**Bench riveter with a turntable, air powered**

**Who needs it and why**
- Small battery-pack workshops fasten a round contact to a tab with a hollow rivet. With hand presses the operator waits for every stroke, and the curl often comes out one-sided.
- The operator loads by hand. Riveting and unloading must go on meanwhile, and finished pieces must collect in a bin.

**The work**
- Contact 6.2 mm round, 0.8 mm thick; tab 14 x 6.6 x 0.3 mm.
- Hollow rivet DIN 7340, 2 mm shank with a 0.2 mm wall, head 3.2 mm. Closing it takes about 300 N, and it must curl outward all round.
- No oil may be blown onto the finished pieces.

**Targets**
- Ram stroke 25 mm.
- 55 machine cycles a minute while the nests are kept loaded.
- Bench space 700 x 650 mm with doors shut, height 700 mm.
- Two people can lift it: 60 kg at most.

**Supplies**
- Shop air at 0.4 to 0.6 MPa through an 8 mm tube. Full riveting force is needed at the lowest pressure.
- 230 V single phase, 60 W, IEC C14 inlet.

**Safety**
- Fingers must not reach the riveting point: openings to ISO 13857, crushing gaps to ISO 13854.
- Where a hand can meet the turning table, its push stays under 75 N.
- The emergency stop takes air off the cylinders. Releasing it starts nothing.

**Business**
- 30 machines a year, middle price. Cost matters, but a bad curl costs the customer more.
- The maker is a small automation shop that builds machines one at a time.
- There is no money for moulds, dies or casting patterns, and nobody designs circuit boards.

# The design

**300 N at the lowest pressure, and what that does at the highest**

The ram must give 300 N at 0.4 MPa, and the frame must stand what it gives at 0.6 MPa. I count 80% of the theoretical force as useful. A through rod lets a nut above the cylinder end the stroke, and so set the closed height of the rivet.

| Bore / rod | Useful at 0.4 MPa | Full at 0.6 MPa | Verdict |
|---|---|---|---|
| 32 / 12 mm | 221 N | 415 N | too weak |
| 40 / 16 mm | 338 N | 633 N | chosen |
| 50 / 20 mm | 528 N | 990 N | loads everything half as much again |

The chosen area is π/4 × (40² − 16²) = 1,056 mm². The design load is therefore 633 N.

**Four stations, because there are four jobs**

A single nest would make the operator wait through every stroke. Six stations would leave two idle. Four fit the work: contact and tab, rivet, riveting, unloading. The dial is 140 mm across, with its rivets 63 mm from the axis.

**Where the riveting force goes**

| Support under the rivet | At 633 N |
|---|---|
| The 6 mm dial alone | a 40 mm strip, 43 mm out from the hub, sags 0.11 mm: half the rivet's wall |
| An anvil that rises through the dial | dial and bearings carry none of it |

I take the rising anvil. Its cylinder must outpush the ram. A flat one with an oval piston equal to a 50 mm bore gives 0.8 × 1,963 = 1,570 N per MPa, against the ram's full 1,056.

The anvil also locks the dial. Its 5.92 mm body enters a hardened 6 mm bush under each nest. It is home after 10.7 mm of its 15 mm lift, before the sprung centring pin meets the rivet at about 11.2 mm. The curling groove starts inside the rivet's 1.6 mm bore, so the whole wall lands on the outward slope.

**Turning the dial a quarter and no further**

A motor with a bought cam indexer is smooth, but adds a drive and its price. Air is already there, so a 20 mm cylinder pushes a rack under the base plate. Its 50 mm stroke on a 30 mm pitch radius turns the pinion 95.5°, which leaves 5.5° for the pawl to drop into the next notch.

- **Run-on:** at 200 mm/s the dial turns at 6.7 rad/s and holds about 0.045 J. A fixed stop traps the drive pawl in its notch at the end of the stroke.
- **Run-back:** a second pawl holds the dial, and a sprung pad drags with 0.47 N m while the rack returns.
- **Spindle:** it runs in two 6004 bearings, 89 mm apart.
- **Push on a hand:** 0.6 MPa in the cylinder would give 179 N at a nest's inner corner, where the lever is 29 mm, and about 400 N at the hub's screw heads, where it is 13 mm. A reducing elbow therefore holds the forward air at 0.2 MPa: 63 N × 30 / 29 = 65 N at the corner, even without drag. A smooth round cap covers the screw heads out to the nests.

| Axis | Needs | Has at 0.4 MPa |
|---|---|---|
| Ram | 300 N | 338 N |
| Lift | 422 N, the ram's full push | 628 N |
| Dial | under 1 N m, drag and start | 1.5 N m, its air held at 0.2 MPa |
| Knock-out | a few grams and friction | 64 N |

**A frame beside the dial**

Two 12 mm uprights carry the top plate, 68 mm behind the ram axis. The left one takes 64% of the load: 408 N × 68 mm = 28 N m, or about 11 MPa across its threaded side holes. Its 40 mm leg tilts by 0.3 mrad. The legs widen to 80 mm only above the lift's hoses and bridge. A guide rod in a ball bush keeps the punch from turning.

**Closing the jaw round the punch**

A two-hand control would stop the operator loading during the stroke, so fixed guards do the work. An aluminium block fills the space under the dial to 4 mm. A clear plate passes 1 mm over the nests, and its ring leaves 4 mm under the raised punch holder. Over a 30 mm punch holder the guide arm would come down to 9 mm above the ring. The holder is 46 mm long instead, and arm and top plate sit 16 mm higher, which leaves a finger its 25 mm.

Two more gaps close away from the punch. On top of the cylinder the stroke nut's bumper comes down 25 mm, so an aluminium tube stands round it, 2 mm clear. With the ram up, the nut's hexagon stands above the tube for the spanner. The knock-out pin's foot rises to 1 mm under the dial, so a block on its post encloses the pin up to 4 mm under the dial.

A third gap is still 1 mm too small: when the ram rises, the nut on its lower rod end comes to 24 mm under the cylinder's boss. A fourth is 2 mm short: the raised knock-out pin brings the piece to 23 mm under the hood's roof.

**Out of the nest without oil**

A pin lifts the finished piece 4 mm above the nest. An air jet blows it under a hood, where baffles lead it into the bin. The jet's air branches off ahead of the lubricator.

**Materials and processes at 30 a year**

Nothing here pays for a die, so shapes come from laser, mill and lathe, and jigs place the holes.

| Pieces | Material | Process and what it asks |
|---|---|---|
| Base and floor plates, uprights | S235, painted | laser-cut; holes in a jig; upright ends milled in one holding |
| Top plate, guide arm, bridge, risers | S235, painted | milled from plate |
| Posts, lift guard, cylinder bracket, hub cap, guards of stroke nut and knock-out pin | 6061-T6 | sawn, milled or turned |
| Dial, housing, spindle, pinion, rack | C45 | milled or turned; pinion teeth hobbed, rack teeth milled; bearing seats ground |
| Nests, ratchet, pawls, pawl stop | 42CrMo4 | milled; the indexing pieces hardened |
| Anvil | 16MnCr5 | turned, case-hardened, ground; pin guide wire-cut |
| Punch, centring pin | O1 | turned, hardened, ground |
| Finger guard | PC | milled |
| Covers, hood, chute, bin | 304 | laser-cut, folded where needed |
| Cabinet | DC01, powder-coated | laser-cut, folded, welded |

Cylinders, valves, bearings, linear guide, sensors, PLC and safety relay are bought.

**Air, leads and the stop button**

Air passes filter, regulator, lubricator and a dump valve to four 5/2 valves under the base plate. Tubes of 8, 6 and 4 mm rise through lined openings. Sixteen field leads end in keyed M8 plugs, and two trunk cables run on to the cabinet. The mushroom opens a safety relay, which cuts all six coils and vents the cylinders. Restarting takes a reset and then a new press.

**Building and reaching it**

1. Build the spindle unit onto the base plate, then rack, pinion, pawls and valves from below.
2. Add lift, uprights, dial, guards and unloading station.
3. Set the plate on its posts and floor, then fit the top plate with ram and punch.
4. Add controls, air unit and covers, then the cabinet.
5. Set pawl stop, anvil shim, jet and stroke on samples.

The far cover opens onto the plugs, and the bin slides out. One set screw frees the punch, but to take it out the clear guard must be unscrewed and slid up the punch holder.

**Against the brief**

| Target | Verdict |
|---|---|
| 25 mm stroke | met: the raised bumper stands 25 mm above the cylinder's boss |
| 300 N at 0.4 MPa | met by calculation, 338 N |
| 55 cycles a minute | to be tested, with the dial's air at 0.2 MPa; strokes take 0.25 + 0.075 + 0.10 + 0.25 + 0.075 = 0.75 s of 1.09 s |
| Curl all round | to be tested |
| 700 x 650 x 700 mm | met: about 628 x 552 x 649 mm with cable loops, without the mains plug, which has about 150 mm left beyond its inlet |
| 60 kg | estimated at 51 kg; to be weighed |
| 230 V, 60 W | met: about 1.1 A at 24 V, 26 W, fed through a C14 inlet |
| No oil blown on pieces | met: dry branch |
| Openings to the riveting point | met at the drawn sizes: gaps of 4 mm need 2 mm to the danger; 5 mm beside the nest needs 10 and has 13; 8 mm over the dial needs 20 and has 22. Wider than 4 mm would need 10 and wider than 8 mm would need 80, which these gaps don't have. So the lift guard's height must get a minus tolerance, and its floor's thickness and the punch holder's length a plus tolerance, that cover the stack |
| Crushing gaps | missed twice: 24 mm between the lower rod nut and the cylinder's boss with the ram up, and 23 mm between the lifted piece and the hood's roof; 25 mm over the guard's ring; fixed guards enclose the stroke nut's bumper and the knock-out pin's foot |
| Table push under 75 N | met by calculation: 65 N at a nest's inner corner, with the forward air held at 0.2 MPa and the hub's screw heads under their cap |
| Emergency stop | met; the dial coasts about 5.5° (0.045 J against 0.47 N m) and the vented ram may sink under its own 9 N |
| Middle price | not costed; bought parts and shop hours must be priced before release |

Trade-offs:
- The hand sensor makes the dial wait, but is not safety rated.
- The uprights and the ram's lower rod end must each become 1 mm longer before a machine goes to a customer. That opens the gap over the rod nut to 25 mm, and makes the machine 650 mm high. The hood's roof must rise by 2 mm as well.
- The base plate is not ground, so the bridge's dowels and the anvil's fit in its bush may need fitting by hand.
- The rack's screws enter the bought carriage by only 3 mm. That is one thread diameter, enough in steel, and its holes are just 3.5 mm deep.
- A longer tab needs its own set of nests.

design.py (build123d, millimetres) builds the pieces and their assembly, and ends with product, the parts list, where each made piece names the folder of its shop programs. Its other words: bodies: what moves as one, the first standing still; joins: how the copies of a body hold; joints: a tree, each at 0 in the pose drawn; stops: copies that meet at the end of a range; couples: gears, screws, belts and cables; followers: pushed along until they touch; springs: their two ends; cables: drawn only; order: each copy with the way it comes from, and how far; show: about six seconds of the product at work; yearly: how many are made in a year; spec: the ratings, loads, sizes and flows of such a product; drives: what moves each axis; tools: tool points with their payload. Part 1 of 5:

FILE: design.py
"""Air-powered turntable riveter for battery tabs: four stations, 25 mm ram stroke, rising anvil, ratchet indexer."""

import math
from typing import NamedTuple

from build123d import *


UP, DOWN, RIGHT, LEFT, FAR, NEAR = (0, 0, 1), (0, 0, -1), (1, 0, 0), (-1, 0, 0), (0, 1, 0), (0, -1, 0)
CUT = Mode.SUBTRACT
PITCH = {3: 0.5, 4: 0.7, 5: 0.8, 6: 1, 8: 1.25, 12: 1.75}
CLEARANCE = {3: 3.4, 4: 4.5, 5: 5.5, 6: 6.6, 10: 11, 12: 13.5}
WASHER_T = {3: 0.5, 4: 0.8, 5: 1, 6: 1.6, 12: 2.5}
CLINCH_HOLE = {4: 5.4, 6: 8.7}
LEAD_IN = 0.5
REAM_STOCK = 0.2
PRESS = 0.02  # interference of dowels and bushes
SLIP = 0.03  # play of a nest on its two dowels
DIAMOND_D, DIAMOND_LAND, DIAMOND_FLANK, DIAMOND_HEAD = 4.96, 1, 30, 5.5  # in a 5 H7 hole it takes up 0.09 either way along the line to its round dowel
DIAMOND_SHANK_D, DIAMOND_SHANK = 3, 8  # pressed in to its shoulder; the blind hole over its head shuts it in


class Holes(NamedTuple):
    """A row of a hole table. The holes start at `level`, go along `way`, and `at` holds their other two coordinates."""
    kind: str  # drill, ream, tap, or bore (flat-bottomed or large)
    d: float
    at: list
    level: float
    depth: float
    way: tuple = DOWN
    blind: bool = False
    pitch: float = 0  # fine threads only
    sink: float = 0  # diameter of a 90 degree countersink

    def mouths(self):
        axis = [abs(v) for v in self.way].index(1)
        return [(*p[:axis], self.level, *p[axis:]) for p in self.at]

    def thread_pitch(self):
        return self.pitch or PITCH[self.d]

    def drill_d(self):
        if self.kind == "tap":
            return round(self.d - self.thread_pitch() + 0.01, 1)
        return round(self.d - REAM_STOCK, 1) if self.kind == "ream" else self.d

    def drill_depth(self, jig=False):
        if self.blind and self.kind == "tap":
            return self.depth + 2 * self.thread_pitch()
        return self.depth + (self.blind and self.kind == "ream" and not jig)


def grid(xs, ys):
    return [(x, y) for y in ys for x in xs]


def square(half):
    return grid((-half, half), (-half, half))


def shifted(points, by, sign=1):
    return [(x + sign * by[0], y + sign * by[1]) for x, y in points]


def turned_by(point, angle):
    c, s = math.cos(math.radians(angle)), math.sin(math.radians(angle))
    return round(point[0] * c - point[1] * s, 4), round(point[0] * s + point[1] * c, 4)


def stepped(start, *steps, lead=LEAD_IN):
    """The (r, z) line of a shaft from z = start upward. A step is (diameter, z of its end); outer corners are chamfered."""
    line, sizes = [], [0, *(d for d, _ in steps), 0]
    for k, (d, end) in enumerate(steps):
        low, high = (min(lead, max(d - other, 0) / 2) for other in (sizes[k], sizes[k + 2]))
        line += [(d / 2 - low, start), (d / 2, start + low), (d / 2, end - high), (d / 2 - high, end)]
        start = end
    return [p for k, p in enumerate(line) if not k or math.dist(p, line[k - 1]) > 1e-6]


def bored(d, start, end, lead=LEAD_IN):
    """The (r, z) line of a plain bore with a lead-in at each mouth."""
    return [(d / 2 + lead, start), (d / 2, start + lead), (d / 2, end - lead), (d / 2 + lead, end)]


# ---------------------------------------------------------------- base
DECK = 170  # top of the base plate above the floor
DECK_SIZE, DECK_T = 400, 12
UNDER = DECK - DECK_T
FOOT_H, FLOOR_T = 8, 4
FLOOR = FOOT_H + FLOOR_T
POST, POST_L = 40, UNDER - FLOOR
CORNERS = [(POST / 2, POST / 2), (DECK_SIZE - POST / 2, POST / 2), (DECK_SIZE - POST / 2, DECK_SIZE - POST / 2), (POST / 2, DECK_SIZE - POST / 2)]
COVER_T, COVER_W, COVER_Z = 1.5, 356, (17, 168)
COVER_INSET, COVER_ROWS = 30, (57, 113)
COVER_SCREWS = grid((COVER_INSET - DECK_SIZE / 2, DECK_SIZE / 2 - COVER_INSET), COVER_ROWS)
TRAY_X, TRAY_Y, TRAY_T = (48, 138), (-24, 392), 4
TRAY_SCREWS = [(64, -11), (122, -11)]
PLUG_BOXES = (((93, 373), 5), ((106, 335), 3))  # place and pairs of sockets, for sensors and for coils; just behind the far cover
PLUG_BOX_W, PLUG_BOX_H, PLUG_BOX_END, PLUG_PITCH, PLUG_L = 34, 16, 12, (13, 15), 28
PLUG_BOX_SCREWS = [(x + side * (pairs * PLUG_PITCH[0] + PLUG_BOX_END) / 2, y) for (x, y), pairs in PLUG_BOXES for side in (-1, 1)]
DUMP_AT = (330, 130)  # dump valve on the floor plate
DUMP_SCREWS = shifted([(-14, -15), (14, 15)], DUMP_AT)
FLOOR_EARTH = (180, 335)
SPARE_HOLES = [(192, 381), (34, 244), (103, 244), (34, 64), (103, 64)]
SPARE_PLAIN = (15, 198)
HOSE_SLOT_AT, HOSE_SLOT = (154, 95), (48, 14)
JET_PASS, KNOCK_PASS, PASS_D = (308, 112), (323, 231), 14
CABLE_PORT, CABLE_PORT_D = (76, 112), 30  # x and z on the rear cover
AIR_PORTS, AIR_PORT_D = [(345, 70), (202, 60)], 14  # oiled and dry air

# ---------------------------------------------------------------- dial
DIAL_AT, DIAL_D, DIAL_T, DIAL_TOP = (259, 250), 140, 6, 129
STATIONS = (0, 90, 180, 270)  # loading, loading, riveting, unloading
NOTCH, NOTCH_R = (-20.5, 41.5), 4.5
RIVET = (-12, 62)  # where the rivet lies at the first station
LOCK_D, LOCK_BUSH_D = 6, 10  # a bush under each rivet, by which the anvil locks the dial
HUB_SCREWS, HUB_DOWEL, HUB_D, HUB_RECESS = [(0, -13), (0, 0), (0, 13)], (-12, 0), 40, 1.5
NEST_X, NEST_Y, NEST_H, NEST_FLOOR = (-16, 14), (29, 67), 7, 1.5
LEDGE_X, LEDGE_W, LEDGE_H = -21.5, 10, 3.8  # carries the tab's tail and closes its pocket
TAB, TAB_R, TAB_SHIFT, TAB_PLAY = (14, 6.6), 2.5, -1, 0.1  # the pocket stops the tab at both ends and both sides
NEST_RECESS, NEST_PASS = 6.4, 4.5  # the recess holds the round contact
HUB_CAP_D, HUB_CAP_H, HUB_CAP_SCREWS = 2 * NEST_Y[0] - 1, 8, [(-24, 0), (24, 0)]  # covers the dial screws out to the nests
NEST_SCREWS, NEST_DOWELS = [(8.5, 56.5), (9, 38), (-11, 49), (-11, 33.5)], [(10, 50), (-12.5, 41)]
CONTACT_T, TAB_T, RIVET_HEAD = 0.8, 0.3, 0.3  # rivet DIN 7340, 2 x 0.2
WORK_TOP = DIAL_TOP + NEST_FLOOR + CONTACT_T + TAB_T + RIVET_HEAD
FIBRE_AT, RAM_AT, KNOCK_AT = shifted([turned_by(RIVET, a) for a in STATIONS[1:]], DIAL_AT)

# ---------------------------------------------------------------- spindle, heights from the top of the base plate
FLANGE, FLANGE_T, FLANGE_RECESS, SPINDLE_PASS = (108, 98), 10, 3, 36
FLANGE_SCREWS = [*grid((-47, 47), (-41, 41)), *grid((35,), (-20, 20))]
BLOCK_SCREWS = grid((-35,), (-20, 20))
FLANGE_DOWEL, FLANGE_DIAMOND = (0, 42), (46, 0)  # the round dowel sets the dial's distance from the anvil
HOUSING_D, HOUSING_Z, HOUSING_BORE, HOUSING_FLAT = 58, (FLANGE_T - FLANGE_RECESS, 108), 33, 27
HOUSING_SCREWS = [turned_by((25, 0), a + 45) for a in STATIONS]
BEARING_D, BEARING_OD, BEARING_W, RING_D = 20, 42, 12, 27  # 6004
BEARING_Z = (HOUSING_Z[0], HOUSING_Z[1] - BEARING_W)
BRAKE_Z, BRAKE_BORE, BRAKE_PAD_L, BRAKE_NOSE, BRAKE_SEAT, BRAKE_END = 55, 8, 8, 15, 38.5, 42  # drag brake; the last three from the axis
FIBRE_SCREWS, FIBRE_SHELF, FIBRE_T = grid((-5, 5), (88,)), 104, 3

# ---------------------------------------------------------------- indexer under the base plate
MODULE, TEETH, BACKLASH, INDEX_STROKE = 1.5, 40, 0.1, 50
PITCH_R = MODULE * TEETH / 2
PINION_Z, PINION_TEETH_Z, PINION_HUB, PINION_BORE, JOURNAL = (-46, -16), (-38, -24), 26, 19, 15
PAWL_LEVEL, ARM_T, ARM_R = PINION_Z[0], 8, 27
ARM_SCREWS = [turned_by((20, 0), a) for a in (0, 120, 240)]
RATCHET_Z, RATCHET_R, RATCHET_FACE, RATCHET_FLANK, RATCHET_BORE, KEY = (-55, -47), 28, 4, 45, 12, 4
PIVOT, PAWL_TIP, PAWL_TIP_R, PAWL_HUB_R, PAWL_T, PIVOT_D, PIVOT_L = (26, 27), (2.5, 24.5), 2.5, 7, 7.8, 6, 8
PAWL_SPRING_X, PAWL_SPRING_Y, LUG_Y, LUG_H, LUG_AXIS = 14, (33, 43), (41, 49), 11, 4
PAWL_NOSE, NOTCH_GAP, STOP_GAP, STOP_SCREWS = 50, 0.06, 0.05, grid((-13, -2), (43,))  # the nose's slope, and the stop that holds it in its notch
PROX_X, PROX_TIP = -8, 28
HOLD_PLAY = (0.2, 0.2)  # the holding pawl lies this far up the flank of its notch, so that only the anvil sets the station
HOLD_DROP = 1  # the holding pawl hangs this much lower than the drive pawl, so that the arm swings clear over it
BLOCK_H, BLOCK_X, BLOCK_Y, BLOCK_R = -PAWL_LEVEL - DECK_T + HOLD_DROP, (-27, 50), (-5, LUG_Y[1]), 33
RACK_X, RACK_BACK, RACK_Z = (-14, 64.5), -32, (-37, -25)  # from the point of mesh
CARRIAGE_AT = (26, -17)
RACK_SCREWS = shifted(grid((-7.5, 7.5), (-10, 10)), CARRIAGE_AT)  # MGN12C carriage
CARRIAGE_THREAD, RACK_SCREW_SEAT = 3.5, 3  # depths of the MGN12C's blind M3 and of the rack's counterbores
MESH_AT = (DIAL_AT[0], DIAL_AT[1] - PITCH_R)
INDEX_Y, INDEX_Z = MESH_AT[1] + CARRIAGE_AT[1], sum(RACK_Z) / 2
RAIL_X, RAIL_L = 260, 100
RAIL_SCREWS = [(RAIL_X + 25 * k, INDEX_Y) for k in (-1.5, -0.5, 0.5, 1.5)]  # MGN12 rail
BRACKET_X, BRACKET, BRACKET_PITCH = 134, (12, 54, 34), 42
BRACKET_SCREWS = [(BRACKET_X + BRACKET[0] / 2, INDEX_Y + s * BRACKET_PITCH / 2) for s in (-1, 1)]

# ---------------------------------------------------------------- press frame and ram
FRAME_AT, FRAME_TOP, FRAME_T, UPRIGHT_PITCH = (286.5, 120), 266, 12, 107
UPRIGHT_H, UPRIGHT_LEG, UPRIGHT_HEAD, UPRIGHT_STEP = FRAME_TOP - FRAME_T, 40, 80, 148
UPRIGHT_XS = (FRAME_AT[0] - UPRIGHT_PITCH / 2, FRAME_AT[0] + UPRIGHT_PITCH / 2)
FOOT_PITCH, HEAD_PITCH = 22, 60
FOOT_SCREWS = grid(UPRIGHT_XS, (FRAME_AT[1] - FOOT_PITCH / 2, FRAME_AT[1] + FOOT_PITCH / 2))
HEAD_SCREWS = grid(UPRIGHT_XS, (FRAME_AT[1] - HEAD_PITCH / 2, FRAME_AT[1] + HEAD_PITCH / 2))
HEAD_DOWEL = 15  # ahead of the upright's middle
FOOT_DOWELS, HEAD_DOWELS = grid(UPRIGHT_XS, (FRAME_AT[1],)), grid(UPRIGHT_XS, (FRAME_AT[1] + HEAD_DOWEL,))
TOP_W, TOP_Y = 140, (78, 228)
STROKE, CAP, CAP_L, BOLT_SQUARE, PILOT_D, ROD_D, CYLINDER_L = 25, 53, 28, 38, 35, 16, 127  # mounting face to ISO 15552, bore 40
PORT_X, PORT_Z = 2, (14, 114)
NUT_GUARD_D, NUT_GUARD_H, NUT_GUARD_T, NUT_GUARD_SCREWS = (37, 42), 58, 5, square(BOLT_SQUARE / 2)[::3]  # reaches 16 mm above the raised bumper's face
GUIDE_AT, GUIDE_D, GUIDE_L, BUSH_D, BUSH_PITCH = (227, 210), 8, 121, 15, 24  # LMH8UU ball bush
BUSH_SCREWS = shifted(grid((0,), (-BUSH_PITCH / 2, BUSH_PITCH / 2)), GUIDE_AT)
GUIDE_ARM_Z, GUIDE_ARM_T = 209, 10
HOLDER_D, HOLDER_L, HOLDER_AF, SHANK_D, PUNCH_SET_Z = 24, 46, 20, 8, 6
PUNCH_L = GUIDE_ARM_Z - HOLDER_L - STROKE - WORK_TOP
JET_VALVE_AT = (315, 109)
JET_VALVE_SCREWS, JET_SLOT = shifted([(-9, -5), (9, 5)], JET_VALVE_AT), (14, 5)
VALVE_PLATE_SCREWS, VALVE_PLATE_X, VALVE_PLATE_Y, VALVE_PLATE_T = [(238, 93), (346, 93)], (229, 357), (50, 103), 8
MANIFOLD_AT, VALVE_XS = (290, 74), (-28.5, -9.5, 9.5, 28.5)  # ram, lift, index, knock-out
MANIFOLD_SCREWS = shifted([(-43, -12), (43, 12)], MANIFOLD_AT)

# ---------------------------------------------------------------- anvil lift, from the ram's axis
RISER, BRIDGE_T, BRIDGE_L, BRIDGE_SEAT = (24, 30, 38), 12, 154, (110, 52)
BRIDGE_TOP, RISER_Y = RISER[2] + BRIDGE_T, -15
RISER_AT = grid((-(BRIDGE_L - RISER[0]) / 2, (BRIDGE_L - RISER[0]) / 2), (RISER_Y,))
RISER_SCREW, RISER_DOWEL = (0, 3), (0, -8)
BRIDGE_SCREWS, BRIDGE_DOWELS = shifted(RISER_AT, RISER_SCREW), shifted(RISER_AT, RISER_DOWEL)
LIFT, LIFT_STROKE, LIFT_SCREWS, LIFT_SINK = (98, 50, 51), 15, grid((-42, 42), (-17.5, 17.5)), 5.5
LIFT_DOWEL, LIFT_DIAMOND, LIFT_ROD_OUT, SHIM_T = (-24, 18), (24, -18), 2.5, 0.5  # the shim is chosen to bring the raised anvil level with the nest's floor
LIFT_TOP = BRIDGE_TOP + LIFT[2] + LIFT_ROD_OUT + SHIM_T  # the anvil's seat
LIFT_PORT_X, LIFT_PORT_Z = -22, (10, 38)
ANVIL_H, ANVIL_D, ANVIL_NOSE, ANVIL_SHANK, ANVIL_ROOF = DIAL_TOP + NEST_FLOOR - LIFT_STROKE - LIFT_TOP, 15, 4, 14, 7.5
CURL_R, CURL_BALL, CURL_DEPTH = 1.15, 1, 0.35  # the groove begins inside the rivet's bore and rolls its shank outward
RIVET_BORE, PIN_GUIDE_D = 1.6, 1.5
PIN_TRAVEL, PIN_D, PIN_HEAD = 2.5, PIN_GUIDE_D - 0.03, 1.5  # the pin runs too closely for the rivet's wall to enter beside it

# ---------------------------------------------------------------- guards, from the ram's axis; a jaw in which the dial runs
# ISO 13857: 4 mm under the dial and under the raised punch holder; 8 mm over the dial, 22 mm from the punch; 5 mm beside the nest, 13 mm from it.
GUARD_GAP, GUARD_X, GUARD_W, GUARD_WALL_R = 4, (-15, 54), 50, DIAL_D / 2 + 2
LIFT_GUARD_Z, LIFT_GUARD_FLOOR = (BRIDGE_TOP + LIFT[2], DIAL_TOP + NEST_H + 1), DIAL_TOP - DIAL_T - GUARD_GAP
GUARD_Z, GUARD_T, GUARD_D, GUARD_BEVEL = (LIFT_GUARD_Z[1], GUIDE_ARM_Z - HOLDER_L - GUARD_GAP), 6, HOLDER_D + 2, 1.5
LIFT_GUARD_SCREWS, LIFT_GUARD_GRIP, GUARD_SCREWS = grid((24,), (-18, 18)), 12, grid((-6, 44), (-19,))

# ---------------------------------------------------------------- unloading station
KNOCK_STROKE, KNOCK_BODY, KNOCK_Z, KNOCK_PIN_Z = 20, (20, 32, 55), 33, 91
KNOCK_POST_X, KNOCK_POST_Y, KNOCK_POST_H, KNOCK_POST_T = KNOCK_AT[0] + KNOCK_BODY[0] / 2, (232, 284), 158, 12
KNOCK_SCREWS = grid((KNOCK_AT[1] - 12, KNOCK_AT[1] + 12), (KNOCK_Z + 36,))
KNOCK_GUARD_Z, KNOCK_GUARD_SLOT = (KNOCK_Z + KNOCK_BODY[2] + 1, LIFT_GUARD_FLOOR), 11
KNOCK_GUARD_SCREWS = grid((KNOCK_AT[1] - 12, KNOCK_AT[1] + 12), (sum(KNOCK_GUARD_Z) / 2,))
KNOCK_POST_SCREWS = grid((KNOCK_POST_X + KNOCK_POST_T / 2,), (KNOCK_POST_Y[0] + 10, KNOCK_POST_Y[1] - 10))
NOZZLE_AT, NOZZLE_D, NOZZLE_WALL, NOZZLE_R, NOZZLE_SEAT, NOZZLE_TIP = (239, 139.5), 3, 0.5, 6, 5, 7
SHEET_T, SHEET_R = 1.2, 1.2
HOOD_X, HOOD_Y, HOOD_TOP = (286, KNOCK_POST_X), (246, 358), 166
HOOD_W, HOOD_SEAM, HOOD_SCREWS = HOOD_X[1] - HOOD_X[0], 139, grid((254, 277), (151,))
HOOD_STEP = (298, 156)  # the left wall's lower edge: up to this y, at this height
CHUTE_Z, CHUTE_YS = 100, (320, KNOCK_POST_Y[1] + 1)  # its lower edge, and where its left and its right wall begin
BAFFLE_L, BAFFLE_SLOPES, RAMP_FOOT = 50, (45, 28), (327, 95)  # the upper baffle turns a fast piece down, the lower leads a slow one into the bin
BIN_AT, BIN = (253, 318), (84, 66, 89)
BIN_STOP = (BIN_AT[0] - 4, 326)

# ---------------------------------------------------------------- sensors and controls
BRACKET_T = 2
EYE_AT, EYE_FOOT, EYE_TOP = (229, 347), (29, 34), 32  # inner face of the hand sensor's bracket
EYE_SCREWS, EYE_FOOT_SCREWS = grid((-12.7, 12.7), (16,)), grid((-22,), (-10, 10))
AMP_AT, AMP_RAIL = (183, 50), 57
AMP_SCREWS = shifted(grid((-20.5, 20.5), (0,)), AMP_AT)
BOX_AT, BOX, BOX_SEAM, BUTTON_PITCH = (73, 330), (152, 72, 62), 30, 37
BOX_SCREWS, LID_SCREWS = grid((-57, 57), (0,)), grid((-70, 70), (-30, 30))
BUTTONS = [(BOX_AT[0] + k * BUTTON_PITCH, BOX_AT[1] + 2, DECK + BOX[2]) for k in (-1, 0, 1)]
AIR_UNIT_AT, AIR_UNIT_PITCH, AIR_BODY = (177, -32, DECK - 55), 50, (37, 32, 30)
AIR_UNIT_SCREWS = grid((AIR_UNIT_AT[0] - 45, AIR_UNIT_AT[0] + 45), (DECK - 30,))

# ---------------------------------------------------------------- cabinet; its sheets are drawn in y, z and depth
CABINET_X, CABINET_Z, CABINET_L, LIP = (-207, -11), (3, 203), DECK_SIZE, 14
CABINET_D, CABINET_H = CABINET_X[1] - CABINET_X[0], CABINET_Z[1] - CABINET_Z[0]
CABINET_MID = (sum(CABINET_X) / 2, CABINET_L / 2, sum(CABINET_Z) / 2)
DOOR_DEPTH = 12
HINGE_REACH, HINGE_ZS, HINGE_L, DOOR_SWING = 12, (43, 163), 20, 100
HINGE_AT = (CABINET_X[0], CABINET_L + HINGE_REACH)
LATCH_Y = 40
LANYARD_AT, DOOR_LANYARD_AT = (40, 91.5), (10, 75)  # on the top's lip and on the door, from the cabinet's middle
LANYARD_EYE = (9, 1, 14)  # diameter, thickness and reach
PANEL, PANEL_T, PANEL_GAP, PANEL_STUDS = (320, 170), 2, 12, grid((-150, 150), (-45, 45))
PANEL_RAIL, PANEL_RAIL_SCREWS, DUCT_SCREWS, TERMINAL_W = 290, grid((-138, 138), (0,)), grid((-120, 120), (-71, 71)), 6.2
EARTH_AT = (-174, 60)
NEAR_GLANDS, FAR_GLAND, INLET_AT, INLET = [(0, -60), (-30, -60)], (50, -40), (0, -40), (28, 48)


# ================================================================ features
def facing(at, way=UP):
    """The place whose z axis points along `way`."""
    x_dir = RIGHT if way in (UP, DOWN) else tuple(Vector(*UP).cross(Vector(*way)))
    return Location(Plane(origin=at, x_dir=x_dir, z_dir=way))


def block(x, y, z, mode=Mode.ADD):
    """A box between the pairs x, y and z; a single size stands centred."""
    spans = [s if isinstance(s, tuple) else (-s / 2, s / 2) for s in (x, y, z)]
    with Locations(tuple(sum(s) / 2 for s in spans)):
        Box(*(abs(b - a) for a, b in spans), mode=mode)


def boss(d, start, end, at=(0, 0, 0), way=UP, mode=Mode.ADD):
    """A cylinder from `start` to `end`, measured from `at` along `way`."""
    with Locations(facing(at, way) * Pos(0, 0, (start + end) / 2)):
        Cylinder(d / 2, abs(end - start), mode=mode)


def hexagon(across, start, end, at=(0, 0, 0), way=UP, mode=Mode.ADD, sides=6):
    with BuildSketch(Plane(facing(at, way)).offset(start)) as flats:
        RegularPolygon(across / 2, sides, major_radius=False)
    extrude(flats.sketch, end - start, dir=way, mode=mode)


def slab(w, h, r, start, end, at=(0, 0), mode=Mode.ADD):
    """A rounded rectangle, extruded along z."""
    with BuildSketch(Plane(origin=(*at, start))) as outline:
        RectangleRounded(w, h, r)
    extrude(outline.sketch, end - start, mode=mode)


def section(outside, inside=None):
    """The half section of a turned piece, from its (r, z) lines."""
    inside = inside or [(0, outside[0][1]), (0, outside[-1][1])]
    points = [*outside, *inside[::-1]]
    with BuildSketch(Plane.XZ) as half:
        Polygon(*(p for k, p in enumerate(points) if math.dist(p, points[k - 1]) > 1e-6), align=None)
    return half.sketch


def drill(*table, jig=False):
    """Cuts a hole table. Threads stand at their major diameter; blind holes end in the drill's point."""
    point = 118 if jig else 140
    for row in table:
        r, core, deep = row.d / 2, row.drill_d() / 2, row.drill_depth(jig)
        mouth = row.sink / 2 - r if row.sink else 0.3 * (row.kind == "ream")
        line = [(r + mouth, 0), (r, mouth), (r, row.depth)]
        if row.blind and row.kind != "bore":
            line += [(core, row.depth), (core, deep), (0, deep + core / math.tan(math.radians(point / 2)))]
        with BuildPart() as cutter:
            revolve(section(line), Axis.Z)
        for place in row.mouths():
            add(facing(place, row.way) * cutter.part, mode=CUT)


def flange(start, end, height, t=SHEET_T, r=SHEET_R):
    """Folds a flange up from the edge start to end of a sheet that lies on z = 0, to the left of that edge."""
    along = Vector(*end) - Vector(*start)
    with BuildSketch(Plane(origin=end, x_dir=along.normalized().cross(Vector(*UP)), z_dir=-along.normalized())) as profile:
        with Locations((0, r + t)):
            Circle(r + t)
            Circle(r, mode=CUT)
            Rectangle(r + t, r + t, align=(Align.MIN, Align.MAX), mode=Mode.INTERSECT)
        with Locations((r, r + t)):
            Rectangle(t, height - r - t, align=(Align.MIN, Align.MIN))
    extrude(profile.sketch, along.length)


def pan(w, h, height):
    """A sheet w x h outside, with four flanges and open corners."""
    x, y = w / 2 - SHEET_T - SHEET_R, h / 2 - SHEET_T - SHEET_R
    block(2 * x, 2 * y, (0, SHEET_T))
    corners = [(-x, -y), (x, -y), (x, y), (-x, y)]
    for start, end in zip(corners, corners[1:] + corners[:1]):
        flange(start, end, height)


def circles(points, d):
    with Locations(*points):
        Circle(d / 2, mode=CUT)


def corners_at(builder, points):
    return [builder.vertices().sort_by_distance((*p, 0))[0] for p in points]


# ================================================================ base
DECK_HOLES = [
    Holes("tap", 6, SPARE_HOLES + shifted(FLANGE_SCREWS, DIAL_AT) + shifted(BRIDGE_SCREWS, RAM_AT), 0, DECK_T),
    Holes("tap", 4, AMP_SCREWS + shifted(BOX_SCREWS, BOX_AT) + [BIN_STOP], 0, DECK_T),
    Holes("tap", 3, RAIL_SCREWS + shifted(EYE_FOOT_SCREWS, EYE_AT), 0, DECK_T),
    Holes("drill", CLEARANCE[6], shifted(BLOCK_SCREWS, DIAL_AT) + FOOT_SCREWS + VALVE_PLATE_SCREWS + KNOCK_POST_SCREWS, 0, DECK_T),
    Holes("drill", 8, [SPARE_PLAIN], 0, DECK_T),
    Holes("ream", 5 - PRESS, shifted([FLANGE_DOWEL], DIAL_AT) + FOOT_DOWELS, 0, DECK_T),
    Holes("ream", 5, shifted([FLANGE_DIAMOND], DIAL_AT), 0, DIAMOND_HEAD + 0.5, blind=True),
    Holes("ream", 5, shifted(BRIDGE_DOWELS, RAM_AT), 0, DECK_T),
    Holes("tap", 4, BRACKET_SCREWS, -DECK_T, 7.5, UP, blind=True),
]


def deck_outline():
    with BuildSketch() as outline:
        Rectangle(DECK_SIZE, DECK_SIZE, align=Align.MIN)
        fillet(outline.vertices(), 2)
        circles(CORNERS, CLEARANCE[12])
        circles([JET_PASS, KNOCK_PASS], PASS_D)
        circles([DIAL_AT], SPINDLE_PASS)
        with Locations(HOSE_SLOT_AT):
            SlotOverall(*HOSE_SLOT, rotation=90, mode=CUT)
    return outline.sketch


def make_base_plate():
    with BuildPart() as plate:
        extrude(deck_outline(), -DECK_T)
        drill(*DECK_HOLES, jig=True)
    return plate.part


POST_HOLES = [
    Holes("tap", 12, [(0, 0)], POST_L, 24, blind=True),
    Holes("tap", 12, [(0, 0)], 0, 24, UP, blind=True),
    *(Holes("tap", 5, [(COVER_INSET - POST / 2, z - FLOOR) for z in COVER_ROWS], -POST / 2, 12, way, blind=True) for way in (RIGHT, FAR)),
]


def make_post():
    with BuildPart() as post:
        with BuildSketch():
            Rectangle(POST, POST)
        extrude(amount=POST_L)
        drill(*POST_HOLES, jig=True)
    return post.part


FLOOR_HOLES = [Holes("drill", CLINCH_HOLE[6], TRAY_SCREWS, FLOOR_T, FLOOR_T), Holes("tap", 4, [*DUMP_SCREWS, FLOOR_EARTH], FLOOR_T, FLOOR_T)]


def floor_outline():
    with BuildSketch() as outline:
        Rectangle(DECK_SIZE, DECK_SIZE, align=Align.MIN)
        with Locations((TRAY_X[0], TRAY_Y[0])):
            Rectangle(TRAY_X[1] - TRAY_X[0], -TRAY_Y[0], align=Align.MIN)
        fillet(outline.vertices(), 2)
        circles(CORNERS, CLEARANCE[12])
        circles(PLUG_BOX_SCREWS, 7)
    return outline.sketch


def make_floor_plate():
    with BuildPart() as plate:
        extrude(floor_outline(), FLOOR_T)
        drill(*FLOOR_HOLES)
    return plate.part


TRAY_HOLES = [Holes("tap", 4, PLUG_BOX_SCREWS, TRAY_T, TRAY_T)]


def tray_outline():
    with BuildSketch() as outline:
        with Locations((TRAY_X[0], TRAY_Y[0])):
            Rectangle(TRAY_X[1] - TRAY_X[0], TRAY_Y[1] - TRAY_Y[0], align=Align.MIN)
        fillet(outline.vertices(), 2)
        circles(TRAY_SCREWS, CLEARANCE[6])
    return outline.sketch


def make_terminal_tray():
    with BuildPart() as tray:
        extrude(tray_outline(), TRAY_T)
        drill(*TRAY_HOLES)
    return tray.part


def cover_outline(rear=False):
    """x from the middle of the side, y the height above the floor."""
    with BuildSketch() as outline:
        with Locations((0, sum(COVER_Z) / 2)):
            RectangleRounded(COVER_W, COVER_Z[1] - COVER_Z[0], 2)
        circles(COVER_SCREWS, CLEARANCE[5])
        if rear:
            for points, d in (([CABLE_PORT], CABLE_PORT_D), (AIR_PORTS, AIR_PORT_D), (AIR_UNIT_SCREWS, CLINCH_HOLE[6])):
                circles(shifted(points, (DECK_SIZE / 2, 0), -1), d)
    return outline.sketch


def make_side_cover():
    with BuildPart() as cover:
        extrude(cover_outline(), COVER_T)
    return cover.part


def make_rear_cover():
    with BuildPart() as cover:
        extrude(cover_outline(rear=True), COVER_T)
    return cover.part


VALVE_PLATE_HOLES = [Holes("tap", 6, VALVE_PLATE_SCREWS, 0, VALVE_PLATE_T), Holes("tap", 4, MANIFOLD_SCREWS, 0, VALVE_PLATE_T)]


def valve_plate_outline():
    with BuildSketch() as outline:
        with Locations((sum(VALVE_PLATE_X) / 2, sum(VALVE_PLATE_Y) / 2)):
            RectangleRounded(VALVE_PLATE_X[1] - VALVE_PLATE_X[0], VALVE_PLATE_Y[1] - VALVE_PLATE_Y[0], 3)
    return outline.sketch


def make_valve_plate():
    with BuildPart() as plate:
        extrude(valve_plate_outline(), -VALVE_PLATE_T)
        drill(*VALVE_PLATE_HOLES)
    return plate.part


# ================================================================ press frame and ram
LEFT_UPRIGHT_HOLES = [Holes("tap", 3, [(11, 113), (5, 108)], FRAME_T, FRAME_T), Holes("tap", 6, [(-12, 121)], FRAME_T, FRAME_T)]
UPRIGHT_END_HOLES = [
    Holes("tap", 6, grid((-FOOT_PITCH / 2, FOOT_PITCH / 2), (FRAME_T / 2,)), 0, 16, FAR, blind=True),
    Holes("ream", 5, [(0, FRAME_T / 2)], 0, 10, FAR, blind=True),
    Holes("tap", 6, grid((-HEAD_PITCH / 2, HEAD_PITCH / 2), (FRAME_T / 2,)), UPRIGHT_H, 16, NEAR, blind=True),
    Holes("ream", 5 - PRESS, [(HEAD_DOWEL, FRAME_T / 2)], UPRIGHT_H, 10, NEAR, blind=True),
]


def upright_outline(stock=0):
    """The T, lying flat, with `stock` on the two ends that are milled."""
    with BuildSketch() as outline:
        with Locations((0, -stock)):
            Rectangle(UPRIGHT_LEG, UPRIGHT_H, align=(Align.CENTER, Align.MIN))
        with Locations((0, UPRIGHT_STEP)):
            Rectangle(UPRIGHT_HEAD, UPRIGHT_H - UPRIGHT_STEP + stock, align=(Align.CENTER, Align.MIN))
        fillet(corners_at(outline, grid((-UPRIGHT_LEG / 2, UPRIGHT_LEG / 2), (UPRIGHT_STEP,))), 1.5)
    return outline.sketch


def make_upright(face_holes):
    with BuildPart() as upright:
        extrude(upright_outline(), FRAME_T)
        drill(*face_holes)
        drill(*UPRIGHT_END_HOLES, jig=True)
    return upright.part


def make_left_upright():
    return make_upright(LEFT_UPRIGHT_HOLES)


def make_right_upright():
    return make_upright([])


TOP_HOLES = [
    Holes("bore", PILOT_D + 0.1, [RAM_AT], 0, FRAME_T, sink=PILOT_D + 1.1),  # ISO 15552 pilot
    Holes("ream", BUSH_D, [GUIDE_AT], 0, FRAME_T),
    Holes("drill", CLEARANCE[6], HEAD_SCREWS + shifted(square(BOLT_SQUARE / 2), RAM_AT), 0, FRAME_T),
    Holes("tap", 3, BUSH_SCREWS, 0, FRAME_T),
    Holes("ream", 5, HEAD_DOWELS, -FRAME_T, 8, UP, blind=True),
]
JET_SLOTS = shifted(JET_VALVE_SCREWS, (0, -4))


def top_outline():
    with BuildSketch() as outline:
        with Locations((FRAME_AT[0], sum(TOP_Y) / 2)):
            Rectangle(TOP_W, TOP_Y[1] - TOP_Y[0])
        chamfer(outline.vertices(), 1.5)
    return outline.sketch


def make_top_plate():
    with BuildPart() as plate:
        extrude(top_outline(), -FRAME_T)
        with BuildSketch():
            with Locations(*JET_SLOTS):
                SlotOverall(*JET_SLOT, rotation=90)
        extrude(amount=-FRAME_T, mode=CUT)
        drill(*TOP_HOLES)
    return plate.part


GUIDE_FROM_RAM = shifted([GUIDE_AT], RAM_AT, -1)[0]
GUIDE_ARM_HOLES = [Holes("ream", 12, [(0, 0)], GUIDE_ARM_T, GUIDE_ARM_T), Holes("ream", GUIDE_D - 0.03, [GUIDE_FROM_RAM], GUIDE_ARM_T, GUIDE_ARM_T)]


def guide_arm_outline():
    (x, y), half, lobe = GUIDE_FROM_RAM, 9, 14
    tip = x - 10
    with BuildSketch() as outline:
        Polygon((tip, y - half), (-lobe, y - half), (-lobe, -lobe), (lobe, -lobe), (lobe, y + half), (tip, y + half), align=None)
        fillet(corners_at(outline, [(-lobe, y - half)]), 7)
        chamfer(corners_at(outline, [(tip, y - half), (tip, y + half), (-lobe, -lobe), (lobe, -lobe), (lobe, y + half)]), 4)
    return outline.sketch


def make_guide_arm():
    with BuildPart() as arm:
        extrude(guide_arm_outline(), GUIDE_ARM_T)
        drill(*GUIDE_ARM_HOLES)
    return arm.part


HOLDER_LINE = stepped(0, (HOLDER_D, HOLDER_L), lead=1)
HOLDER_FLATS = HOLDER_L - 10
HOLDER_THREAD = Holes("tap", 12, [(0, 0)], HOLDER_L, 14, blind=True, pitch=1.25)  # ISO 15552 rod end
HOLDER_SOCKET = Holes("ream", SHANK_D, [(0, 0)], 0, HOLDER_L - HOLDER_THREAD.depth, UP)
HOLDER_SET = Holes("tap", 4, [(0, PUNCH_SET_Z)], HOLDER_D / 2, HOLDER_D / 2 - 3, LEFT)


def make_punch_holder():
    with BuildPart() as holder:
        revolve(section(HOLDER_LINE), Axis.Z)
        for side in (-1, 1):
            block((side * HOLDER_AF / 2, side * HOLDER_D), HOLDER_D, (HOLDER_FLATS, HOLDER_L), CUT)
        drill(HOLDER_THREAD, HOLDER_SOCKET, HOLDER_SET)
    return holder.part


PUNCH_NECK, PUNCH_NECK_D = (PUNCH_SET_Z - 2.5, PUNCH_SET_Z + 2.5), SHANK_D - 1
PUNCH_LINE = stepped(-PUNCH_L, (5, -1), (12, 0), (SHANK_D - 0.02, PUNCH_NECK[0]), (PUNCH_NECK_D, PUNCH_NECK[1]), (SHANK_D - 0.02, 13), lead=0.3)


def make_punch():
    with BuildPart() as punch:
        revolve(section(PUNCH_LINE), Axis.Z)
    return punch.part


NUT_GUARD_HOLES = [
    Holes("bore", NUT_GUARD_D[0], [(0, 0)], NUT_GUARD_H, NUT_GUARD_H),
    Holes("drill", CLEARANCE[6], NUT_GUARD_SCREWS, NUT_GUARD_T, NUT_GUARD_T),
]


def make_nut_guard():
    """Stands on the cylinder, round the stroke nut's bumper. Its top is open, so that the nut can be set."""
    with BuildPart() as guard:
        slab(CAP - 1, CAP - 1, 4, 0, NUT_GUARD_T)
        boss(NUT_GUARD_D[1], 0, NUT_GUARD_H)
        drill(*NUT_GUARD_HOLES)
    return guard.part


GUARD_H, GUARD_R = GUARD_Z[1] - GUARD_Z[0], -GUARD_X[0]
GUARD_BORE = Holes("bore", GUARD_D, [(0, 0)], GUARD_H, GUARD_H)
GUARD_HOLES = Holes("drill", CLEARANCE[5], GUARD_SCREWS, GUARD_T, GUARD_T)


def guard_ring_outline():
    with BuildSketch() as outline:
        Circle(GUARD_R)
    return outline.sketch


def finger_guard_outline():
    (left, right), half = GUARD_X, GUARD_W / 2
    corner = (RIVET[0] - NEST_X[0] - 2, half)  # 2 mm over the nest's edge
    tangent = turned_by((GUARD_R, 0), math.degrees(math.atan2(corner[1], corner[0]) + math.acos(GUARD_R / math.hypot(*corner))))
    with BuildSketch() as outline:
        with BuildLine():
            Polyline((left, 0), (left, -half), (right, -half), (right, half), corner, tangent)
            RadiusArc(tangent, (left, 0), -GUARD_R)
        make_face()
        fillet(corners_at(outline, [(left, -half), (right, -half), (right, half)]), 2)
    return outline.sketch


def make_finger_guard():
    """The ring stays 25 mm under the lowered guide arm (ISO 13854). It hugs the holder and is bevelled, so that it leaves a finger no ledge."""
    with BuildPart() as guard:
        extrude(finger_guard_outline(), GUARD_T)
        extrude(guard_ring_outline(), GUARD_H)
        chamfer(guard.edges().group_by(Axis.Z)[-1], GUARD_BEVEL)
        drill(GUARD_BORE, GUARD_HOLES)
    return guard.part


LIFT_GUARD_H, LIFT_GUARD_T = LIFT_GUARD_Z[1] - LIFT_GUARD_Z[0], LIFT_GUARD_FLOOR - LIFT_GUARD_Z[0]
LIFT_GUARD_HOLES = [
    Holes("drill", ROD_D + 1, [(0, 0)], LIFT_GUARD_T, LIFT_GUARD_T),
    *(row for point, top in zip(LIFT_GUARD_SCREWS, (LIFT_GUARD_H, LIFT_GUARD_T))
      for row in (Holes("drill", CLEARANCE[5], [point], top, top), Holes("bore", 9.5, [point], top, top - LIFT_GUARD_GRIP, blind=True))),
    Holes("tap", 5, GUARD_SCREWS, LIFT_GUARD_H, 12, blind=True),
]


def lift_guard_outline(wall=False):
    with BuildSketch() as outline:
        with Locations((sum(GUARD_X) / 2, 0)):
            RectangleRounded(GUARD_X[1] - GUARD_X[0], GUARD_W, 2)
        if wall:
            circles(shifted([DIAL_AT], RAM_AT, -1), 2 * GUARD_WALL_R)
    return outline.sketch


def make_lift_guard():  # its floor lies under the dial and round the anvil, and its wall follows the dial's rim
    with BuildPart() as guard:
        extrude(lift_guard_outline(), LIFT_GUARD_T)
        extrude(lift_guard_outline(wall=True), LIFT_GUARD_H)
        drill(*LIFT_GUARD_HOLES)
    return guard.part


# ================================================================ dial and spindle
def at_stations(points):
    return [turned_by(p, a) for a in STATIONS for p in points]


DIAL_HOLES = [
    Holes("ream", LOCK_BUSH_D - PRESS, at_stations([RIVET]), 0, DIAL_T),
    Holes("tap", 3, at_stations(NEST_SCREWS) + HUB_CAP_SCREWS, 0, DIAL_T),
    Holes("ream", 2.5 - PRESS, at_stations(NEST_DOWELS), 0, DIAL_T),
    Holes("drill", CLEARANCE[5], HUB_SCREWS, 0, DIAL_T),
    Holes("ream", 3, [HUB_DOWEL], 0, DIAL_T),
    Holes("bore", HUB_D, [(0, 0)], -DIAL_T, HUB_RECESS, UP, blind=True, sink=HUB_D + 0.6),
]


def dial_outline():
    with BuildSketch() as outline:
        Circle(DIAL_D / 2)
        with PolarLocations(0, len(STATIONS)):
            with Locations(NOTCH):
                RectangleRounded(DIAL_D / 2, DIAL_D / 2, NOTCH_R, align=(Align.MAX, Align.MIN), mode=CUT)
        fillet([v for v in outline.vertices() if math.hypot(v.X, v.Y) > DIAL_D / 2 - 0.1], 2)
    return outline.sketch


def make_dial():
    with BuildPart() as dial:
        extrude(dial_outline(), -DIAL_T)
        drill(*DIAL_HOLES)
    return dial.part


HUB_CAP_LINE = stepped(0, (HUB_CAP_D, HUB_CAP_H))
HUB_CAP_HOLES = [
    Holes("drill", CLEARANCE[3], HUB_CAP_SCREWS, HUB_CAP_H, HUB_CAP_H, sink=6.4),
    Holes("bore", 11, HUB_SCREWS, 0, 6.5, UP, blind=True),
    Holes("bore", 4, [HUB_DOWEL], 0, 1, UP, blind=True),
]


def make_hub_cap():
    with BuildPart() as hub_cap:
        revolve(section(HUB_CAP_LINE), Axis.Z)
        drill(*HUB_CAP_HOLES)
    return hub_cap.part


NEST_HOLES = [
    Holes("drill", CLEARANCE[3], NEST_SCREWS, NEST_H, NEST_H, sink=6.4),
    Holes("ream", 2.5 + SLIP, NEST_DOWELS, NEST_H, NEST_H),
    Holes("drill", NEST_PASS, [RIVET], NEST_FLOOR + CONTACT_T, NEST_FLOOR + CONTACT_T),
    Holes("bore", NEST_RECESS, [RIVET], NEST_FLOOR + CONTACT_T, CONTACT_T, blind=True),
]


POCKET_AT, POCKET = (RIVET[0] + TAB_SHIFT, RIVET[1]), tuple(size + 2 * TAB_PLAY for size in TAB)


def nest_outline(ledge=True):
    with BuildSketch() as outline:
        with Locations((NEST_X[0], NEST_Y[0])):
            Rectangle(NEST_X[1] - NEST_X[0], NEST_Y[1] - NEST_Y[0], align=Align.MIN)
        chamfer(corners_at(outline, [(NEST_X[1], NEST_Y[1])]), 3)
        if ledge:
            with Locations((LEDGE_X, NEST_Y[1] - LEDGE_W)):
                Rectangle(NEST_X[0] - LEDGE_X, LEDGE_W, align=Align.MIN)
            fillet(corners_at(outline, [(NEST_X[0], NEST_Y[1] - LEDGE_W)]), 2.5)
            chamfer(corners_at(outline, grid((LEDGE_X,), (NEST_Y[1] - LEDGE_W, NEST_Y[1]))), 1.5)
    return outline.sketch


def nest_pocket():
    with BuildSketch() as pocket:
        with Locations(POCKET_AT):
            RectangleRounded(*POCKET, TAB_R + TAB_PLAY)
    return pocket.sketch


def make_nest():
    with BuildPart() as nest:
        extrude(nest_outline(), LEDGE_H)
        extrude(nest_outline(ledge=False), NEST_H)
        extrude(Pos(0, 0, NEST_FLOOR + CONTACT_T) * nest_pocket(), NEST_H, mode=CUT)
        drill(*NEST_HOLES)
    return nest.part


FLANGE_HOLES = [
    Holes("bore", HOUSING_D, [(0, 0)], FLANGE_T, FLANGE_RECESS, blind=True, sink=HOUSING_D + 1),
    Holes("bore", SPINDLE_PASS, [(0, 0)], FLANGE_T - FLANGE_RECESS, FLANGE_T - FLANGE_RECESS),
    Holes("drill", CLEARANCE[6], FLANGE_SCREWS + BLOCK_SCREWS, FLANGE_T, FLANGE_T),
    Holes("ream", 5, [FLANGE_DOWEL], FLANGE_T, FLANGE_T),
    Holes("ream", DIAMOND_SHANK_D - PRESS, [FLANGE_DIAMOND], FLANGE_T, FLANGE_T),
    Holes("drill", CLEARANCE[4], HOUSING_SCREWS, 0, FLANGE_T - FLANGE_RECESS, UP, sink=9.2),
]


def flange_outline():
    with BuildSketch() as outline:
        Rectangle(*FLANGE)
        chamfer(outline.vertices(), 1)
    return outline.sketch


def make_housing_plate():
    with BuildPart() as plate:
        extrude(flange_outline(), FLANGE_T)
        drill(*FLANGE_HOLES)
    return plate.part


# Both seats are H7. The housing plate shuts the lower ring in; the upper one floats.
SEAT_D, SEAT_Z, SEAT_FLOAT = BEARING_OD + 0.01, (BEARING_Z[0] + BEARING_W, BEARING_Z[1]), 0.5
SHOULDER_Z = (SEAT_Z[0], SEAT_Z[1] - SEAT_FLOAT)
HOUSING_LINE = stepped(HOUSING_Z[0], (HOUSING_D - 0.06, HOUSING_Z[1]))
HOUSING_INSIDE = [*bored(SEAT_D, *HOUSING_Z)[:2], (SEAT_D / 2, SHOULDER_Z[0]), (HOUSING_BORE / 2, SHOULDER_Z[0]),
                  (HOUSING_BORE / 2, SHOULDER_Z[1]), (SEAT_D / 2, SHOULDER_Z[1]), *bored(SEAT_D, *HOUSING_Z)[2:]]
HOUSING_FLAT_Z = FIBRE_SCREWS[0][1] - 8
HOUSING_HOLES = [
    Holes("tap", 4, HOUSING_SCREWS, HOUSING_Z[0], 11, UP, blind=True),
    Holes("tap", 4, FIBRE_SCREWS, -HOUSING_FLAT, 12.5, RIGHT),
    Holes("tap", 12, [(0, BRAKE_Z)], HOUSING_D / 2, (HOUSING_D - HOUSING_BORE) / 2 + 1.5, NEAR, pitch=1.25),
]


def make_spindle_housing():
    with BuildPart() as housing:
        revolve(section(HOUSING_LINE, HOUSING_INSIDE), Axis.Z)
        block((-HOUSING_D, -HOUSING_FLAT), HOUSING_D, (HOUSING_FLAT_Z, HOUSING_Z[1]), CUT)
        drill(*HOUSING_HOLES, jig=True)
    return housing.part


HUB_Z = (HOUSING_Z[1] + 2, DIAL_TOP - DIAL_T + HUB_RECESS)
SPINDLE_END, NUT_THREAD, SPINDLE_SEAT_D = RATCHET_Z[0] + 0.3, (-4, BEARING_Z[0] + 1), BEARING_D + PRESS / 2  # k5
JOURNAL_D, RELIEF_D = JOURNAL - 0.05, BEARING_D - 0.5  # each seat runs on 3 mm, to centre the spacer
SPINDLE_RELIEF = [(SPINDLE_SEAT_D / 2, SEAT_Z[0] + 3), (RELIEF_D / 2, SEAT_Z[0] + 4), (RELIEF_D / 2, SEAT_Z[1] - 4), (SPINDLE_SEAT_D / 2, SEAT_Z[1] - 3)]
SPINDLE_LINE = [*stepped(SPINDLE_END, (RATCHET_BORE - 0.02, RATCHET_Z[1]), (JOURNAL_D, PINION_Z[1] + 0.2), (17, NUT_THREAD[0]), (BEARING_D, NUT_THREAD[1] + LEAD_IN))[:-1],
                (SPINDLE_SEAT_D / 2, NUT_THREAD[1] + LEAD_IN), *SPINDLE_RELIEF,
                *stepped(NUT_THREAD[1], (SPINDLE_SEAT_D, HOUSING_Z[1]), (RING_D, HUB_Z[0]), (HUB_D - 0.03, HUB_Z[1]))[2:]]
KEY_SEAT, KEY_TOP = RATCHET_BORE / 2 - 2.5, RATCHET_Z[1] - 0.5  # DIN 6885
SPINDLE_END_HOLE = Holes("tap", 4, [(0, 0)], SPINDLE_END, 12, UP, blind=True)
HUB_HOLES = [Holes("tap", 5, HUB_SCREWS, HUB_Z[1], 9, blind=True), Holes("ream", 3 - PRESS, [HUB_DOWEL], HUB_Z[1], 6, blind=True)]


def make_spindle():
    with BuildPart() as spindle:
        revolve(section(SPINDLE_LINE), Axis.Z)
        with BuildSketch(Plane.YZ.offset(KEY_SEAT)):
            with Locations((0, KEY_TOP - 6)):
                SlotOverall(12, KEY, rotation=90)
        extrude(amount=KEY, mode=CUT)
        drill(SPINDLE_END_HOLE)
        drill(*HUB_HOLES, jig=True)
    return spindle.part


SPACER_L, SPACER_BORE = SEAT_Z[1] - SEAT_Z[0], BEARING_D + 0.1
SPACER_LINE, SPACER_INSIDE = stepped(0, (RING_D, SPACER_L)), bored(SPACER_BORE, 0, SPACER_L, 0.3)


def make_bearing_spacer():
    with BuildPart() as spacer:
        revolve(section(SPACER_LINE, SPACER_INSIDE), Axis.Z)
    return spacer.part


BRAKE_PAD_LINE = stepped(0, (BRAKE_BORE - 0.15, BRAKE_PAD_L), lead=0.3)


def make_brake_pad():
    with BuildPart() as pad:
        revolve(section(BRAKE_PAD_LINE), Axis.Z)
    return pad.part


BRAKE_THREAD, BRAKE_NECK, BRAKE_NECK_D, BRAKE_HEAD_D, BRAKE_AF, BRAKE_FLATS = HOUSING_HOLES[-1], (15, 17), 10.2, 14, 12, 21
BRAKE_SCREW_L = BRAKE_END - BRAKE_NOSE
BRAKE_SCREW_LINE = stepped(0, (BRAKE_THREAD.d, BRAKE_NECK[0]), (BRAKE_NECK_D, BRAKE_NECK[1]), (BRAKE_HEAD_D, BRAKE_SCREW_L), lead=0.3)
BRAKE_ROOM = Holes("bore", BRAKE_BORE, [(0, 0)], 0, BRAKE_SEAT - BRAKE_NOSE, UP, blind=True)


def make_brake_screw():  # carries the pad and its spring
    with BuildPart() as screw:
        revolve(section(BRAKE_SCREW_LINE), Axis.Z)
        for side in (-1, 1):
            block((side * BRAKE_AF / 2, side * BRAKE_HEAD_D), BRAKE_HEAD_D, (BRAKE_FLATS, BRAKE_SCREW_L), CUT)
        drill(BRAKE_ROOM)
    return screw.part


END_WASHER_T = 3
END_WASHER_LINE = stepped(0, (20, END_WASHER_T))
END_WASHER_HOLE = Holes("drill", CLEARANCE[4], [(0, 0)], END_WASHER_T, END_WASHER_T)


def make_end_washer():
    with BuildPart() as washer:
        revolve(section(END_WASHER_LINE), Axis.Z)
        drill(END_WASHER_HOLE)
    return washer.part


class Coil(NamedTuple):
    wire: float
    outer: float
    coils: float
    free: float
    fitted: float


PAWL_SPRING = Coil(0.35, 4.5, 13, 17, PAWL_SPRING_Y[1] - PAWL_SPRING_Y[0])
BRAKE_SPRING = Coil(1.4, 7.7, 8, 23, BRAKE_SEAT - RING_D / 2 - BRAKE_PAD_L)  # 117 N: a drag of 0.47 N m, which holds the dial while the pawl returns
PIN_SPRING = Coil(0.3, 3, 16, 20, ANVIL_ROOF - PIN_HEAD + ANVIL_SHANK - 4)


def make_spring(coil):
    with BuildPart() as spring:
        with BuildSketch():
            Circle(coil.outer / 2)
            Circle(coil.outer / 2 - coil.wire, mode=CUT)
        extrude(amount=coil.fitted)
    return spring.part


def make_pawl_spring():
    return make_spring(PAWL_SPRING)


def make_brake_spring():
    return make_spring(BRAKE_SPRING)


def make_pin_spring():
    return make_spring(PIN_SPRING)


# ================================================================ indexer
PRESSURE = math.radians(20)
PINION_LINE = stepped(PINION_Z[0], (PINION_HUB - 0.03, PINION_TEETH_Z[0]), (2 * (PITCH_R + MODULE), PINION_TEETH_Z[1]), (PINION_HUB, PINION_Z[1]))

PINION_INSIDE = bored(PINION_BORE, *PINION_Z)
PINION_BUSH_D = PINION_BORE + 0.03  # r7 in H7; pressed in on a sizing mandrel, which leaves its bore at 15 H7
PINION_HOLES = [Holes("tap", 4, ARM_SCREWS, PINION_TEETH_Z[0], PINION_TEETH_Z[1] - PINION_TEETH_Z[0], UP)]


def tooth_gap():
    """The gap between two involute teeth, about the x axis."""
    base, root, past = PITCH_R * math.cos(PRESSURE), PITCH_R - 1.25 * MODULE, PITCH_R + 1.5 * MODULE
    involute = lambda a: math.tan(a) - a
    half = (math.pi * MODULE / 2 + BACKLASH) / (2 * PITCH_R) - involute(PRESSURE)
    radii = [root + (past - root) * k / 6 for k in range(7)]
    flank = [turned_by((r, 0), math.degrees(half + involute(math.acos(min(base / r, 1))))) for r in radii]
    other = [(x, -y) for x, y in flank]
    with BuildSketch() as gap:
        with BuildLine():
            for side in (flank, other):
                Spline(*side)
            for k in (0, -1):
                Line(flank[k], other[k])
        make_face()
    return gap.sketch


def make_pinion():
    with BuildPart() as pinion:
        revolve(section(PINION_LINE, PINION_INSIDE), Axis.Z)
        gap = tooth_gap()
        with BuildSketch(Plane.XY.offset(PINION_TEETH_Z[0])):
            with PolarLocations(0, TEETH, start_angle=180 / TEETH):
                add(gap)
        extrude(amount=PINION_TEETH_Z[1] - PINION_TEETH_Z[0], mode=CUT)
        drill(*PINION_HOLES)
    return pinion.part


RACK_T, RACK_PITCH = RACK_Z[1] - RACK_Z[0], math.pi * MODULE
RACK_GAPS = [k * RACK_PITCH for k in range(-2, 14)]
RACK_HOLES = [
    Holes("drill", CLEARANCE[3], RACK_SCREWS, 0, RACK_T, UP),
    Holes("bore", 6, RACK_SCREWS, 0, RACK_SCREW_SEAT, UP, blind=True),
]
RACK_END_HOLE = Holes("tap", 6, [(CARRIAGE_AT[1], RACK_T / 2)], RACK_X[0], 12, RIGHT, blind=True)


def rack_outline():
    with BuildSketch() as outline:
        with Locations((RACK_X[0], RACK_BACK)):
            Rectangle(RACK_X[1] - RACK_X[0], MODULE - RACK_BACK, align=Align.MIN)
    return outline.sketch


def make_rack():
    half = lambda y: RACK_PITCH / 4 + BACKLASH / 2 + y * math.tan(PRESSURE)
    root, past = -1.25 * MODULE, 1.2 * MODULE
    with BuildPart() as rack:
        extrude(rack_outline(), RACK_T)
        with BuildSketch():
            with Locations(*grid(RACK_GAPS, (0,))):
                Polygon((-half(root), root), (half(root), root), (half(past), past), (-half(past), past), align=None)
        extrude(amount=RACK_T, mode=CUT)
        drill(*RACK_HOLES)
        drill(RACK_END_HOLE, jig=True)
    return rack.part


RATCHET_T, KEYWAY_TO = RATCHET_Z[1] - RATCHET_Z[0], RATCHET_BORE / 2 + 1.8  # DIN 6885
RATCHET_HOLE = Holes("ream", RATCHET_BORE, [(0, 0)], RATCHET_T, RATCHET_T)


def ratchet_outline():
    """Four V notches in which the pawl's tip seats: a face to push on, which draws the pawl in by 2 degrees, and a flank to climb."""
    half = (RATCHET_FACE + RATCHET_FLANK) / 2
    root = shifted([turned_by((0, -(PAWL_TIP_R + NOTCH_GAP) / math.sin(math.radians(half))), RATCHET_FACE - half)], PAWL_TIP)[0]
    with BuildSketch() as notch:
        Polygon(root, *shifted([turned_by((0, RATCHET_R), a) for a in (-RATCHET_FLANK, RATCHET_FACE)], root), align=None)
        fillet(corners_at(notch, [root]), 2.2)
    with BuildSketch() as outline:
        Circle(RATCHET_R)
        with PolarLocations(0, len(STATIONS)):
            add(notch.sketch, mode=CUT)
        fillet([v for v in outline.vertices() if math.hypot(v.X, v.Y) > RATCHET_R - 0.1], 0.5)
    return outline.sketch


def make_ratchet():
    with BuildPart() as ratchet:
        extrude(ratchet_outline(), RATCHET_T)
        drill(RATCHET_HOLE)
        block((0, KEYWAY_TO), KEY, (0, RATCHET_T), CUT)
    return ratchet.part


PAWL_BACK = PIVOT[1] + PAWL_HUB_R
PAWL_HOLE = Holes("ream", PIVOT_D, [PIVOT], PAWL_T, PAWL_T)
PAWL_SEAT = Holes("bore", 5, [(PAWL_SPRING_X, PIVOT_L - LUG_AXIS)], PAWL_BACK, PAWL_BACK - PAWL_SPRING_Y[0], NEAR, blind=True)


def along_nose(ahead, aside):
    """A point from the centre of the pawl's tip: `ahead` up its nose, and `aside` toward its brow."""
    return shifted([turned_by((ahead, aside), PAWL_NOSE)], PAWL_TIP)[0]


def pawl_outline():
    """Drawn about the ratchet's centre, with its nose in a notch."""
    low, waist, high = along_nose(0, -PAWL_TIP_R), along_nose(8, -PAWL_TIP_R), along_nose(0, PAWL_TIP_R)
    brow = (high[0] + (PAWL_BACK - high[1]) / math.tan(math.radians(PAWL_NOSE)), PAWL_BACK)
    heel = shifted([turned_by((0, -PAWL_HUB_R), -30)], PIVOT)[0]
    with BuildSketch() as outline:
        Polygon(low, waist, heel, PIVOT, (PIVOT[0], PAWL_BACK), brow, high, align=None)
        for centre, r in ((PAWL_TIP, PAWL_TIP_R), (PIVOT, PAWL_HUB_R)):
            with Locations(centre):
                Circle(r)
        fillet(corners_at(outline, [waist, brow]), 3.5)
    return outline.sketch


def make_pawl():
    with BuildPart() as pawl:
        extrude(pawl_outline(), PAWL_T)
        drill(PAWL_HOLE, PAWL_SEAT)
    return pawl.part


STOP_HOLES = Holes("drill", CLEARANCE[5], STOP_SCREWS, PIVOT_L, PIVOT_L)
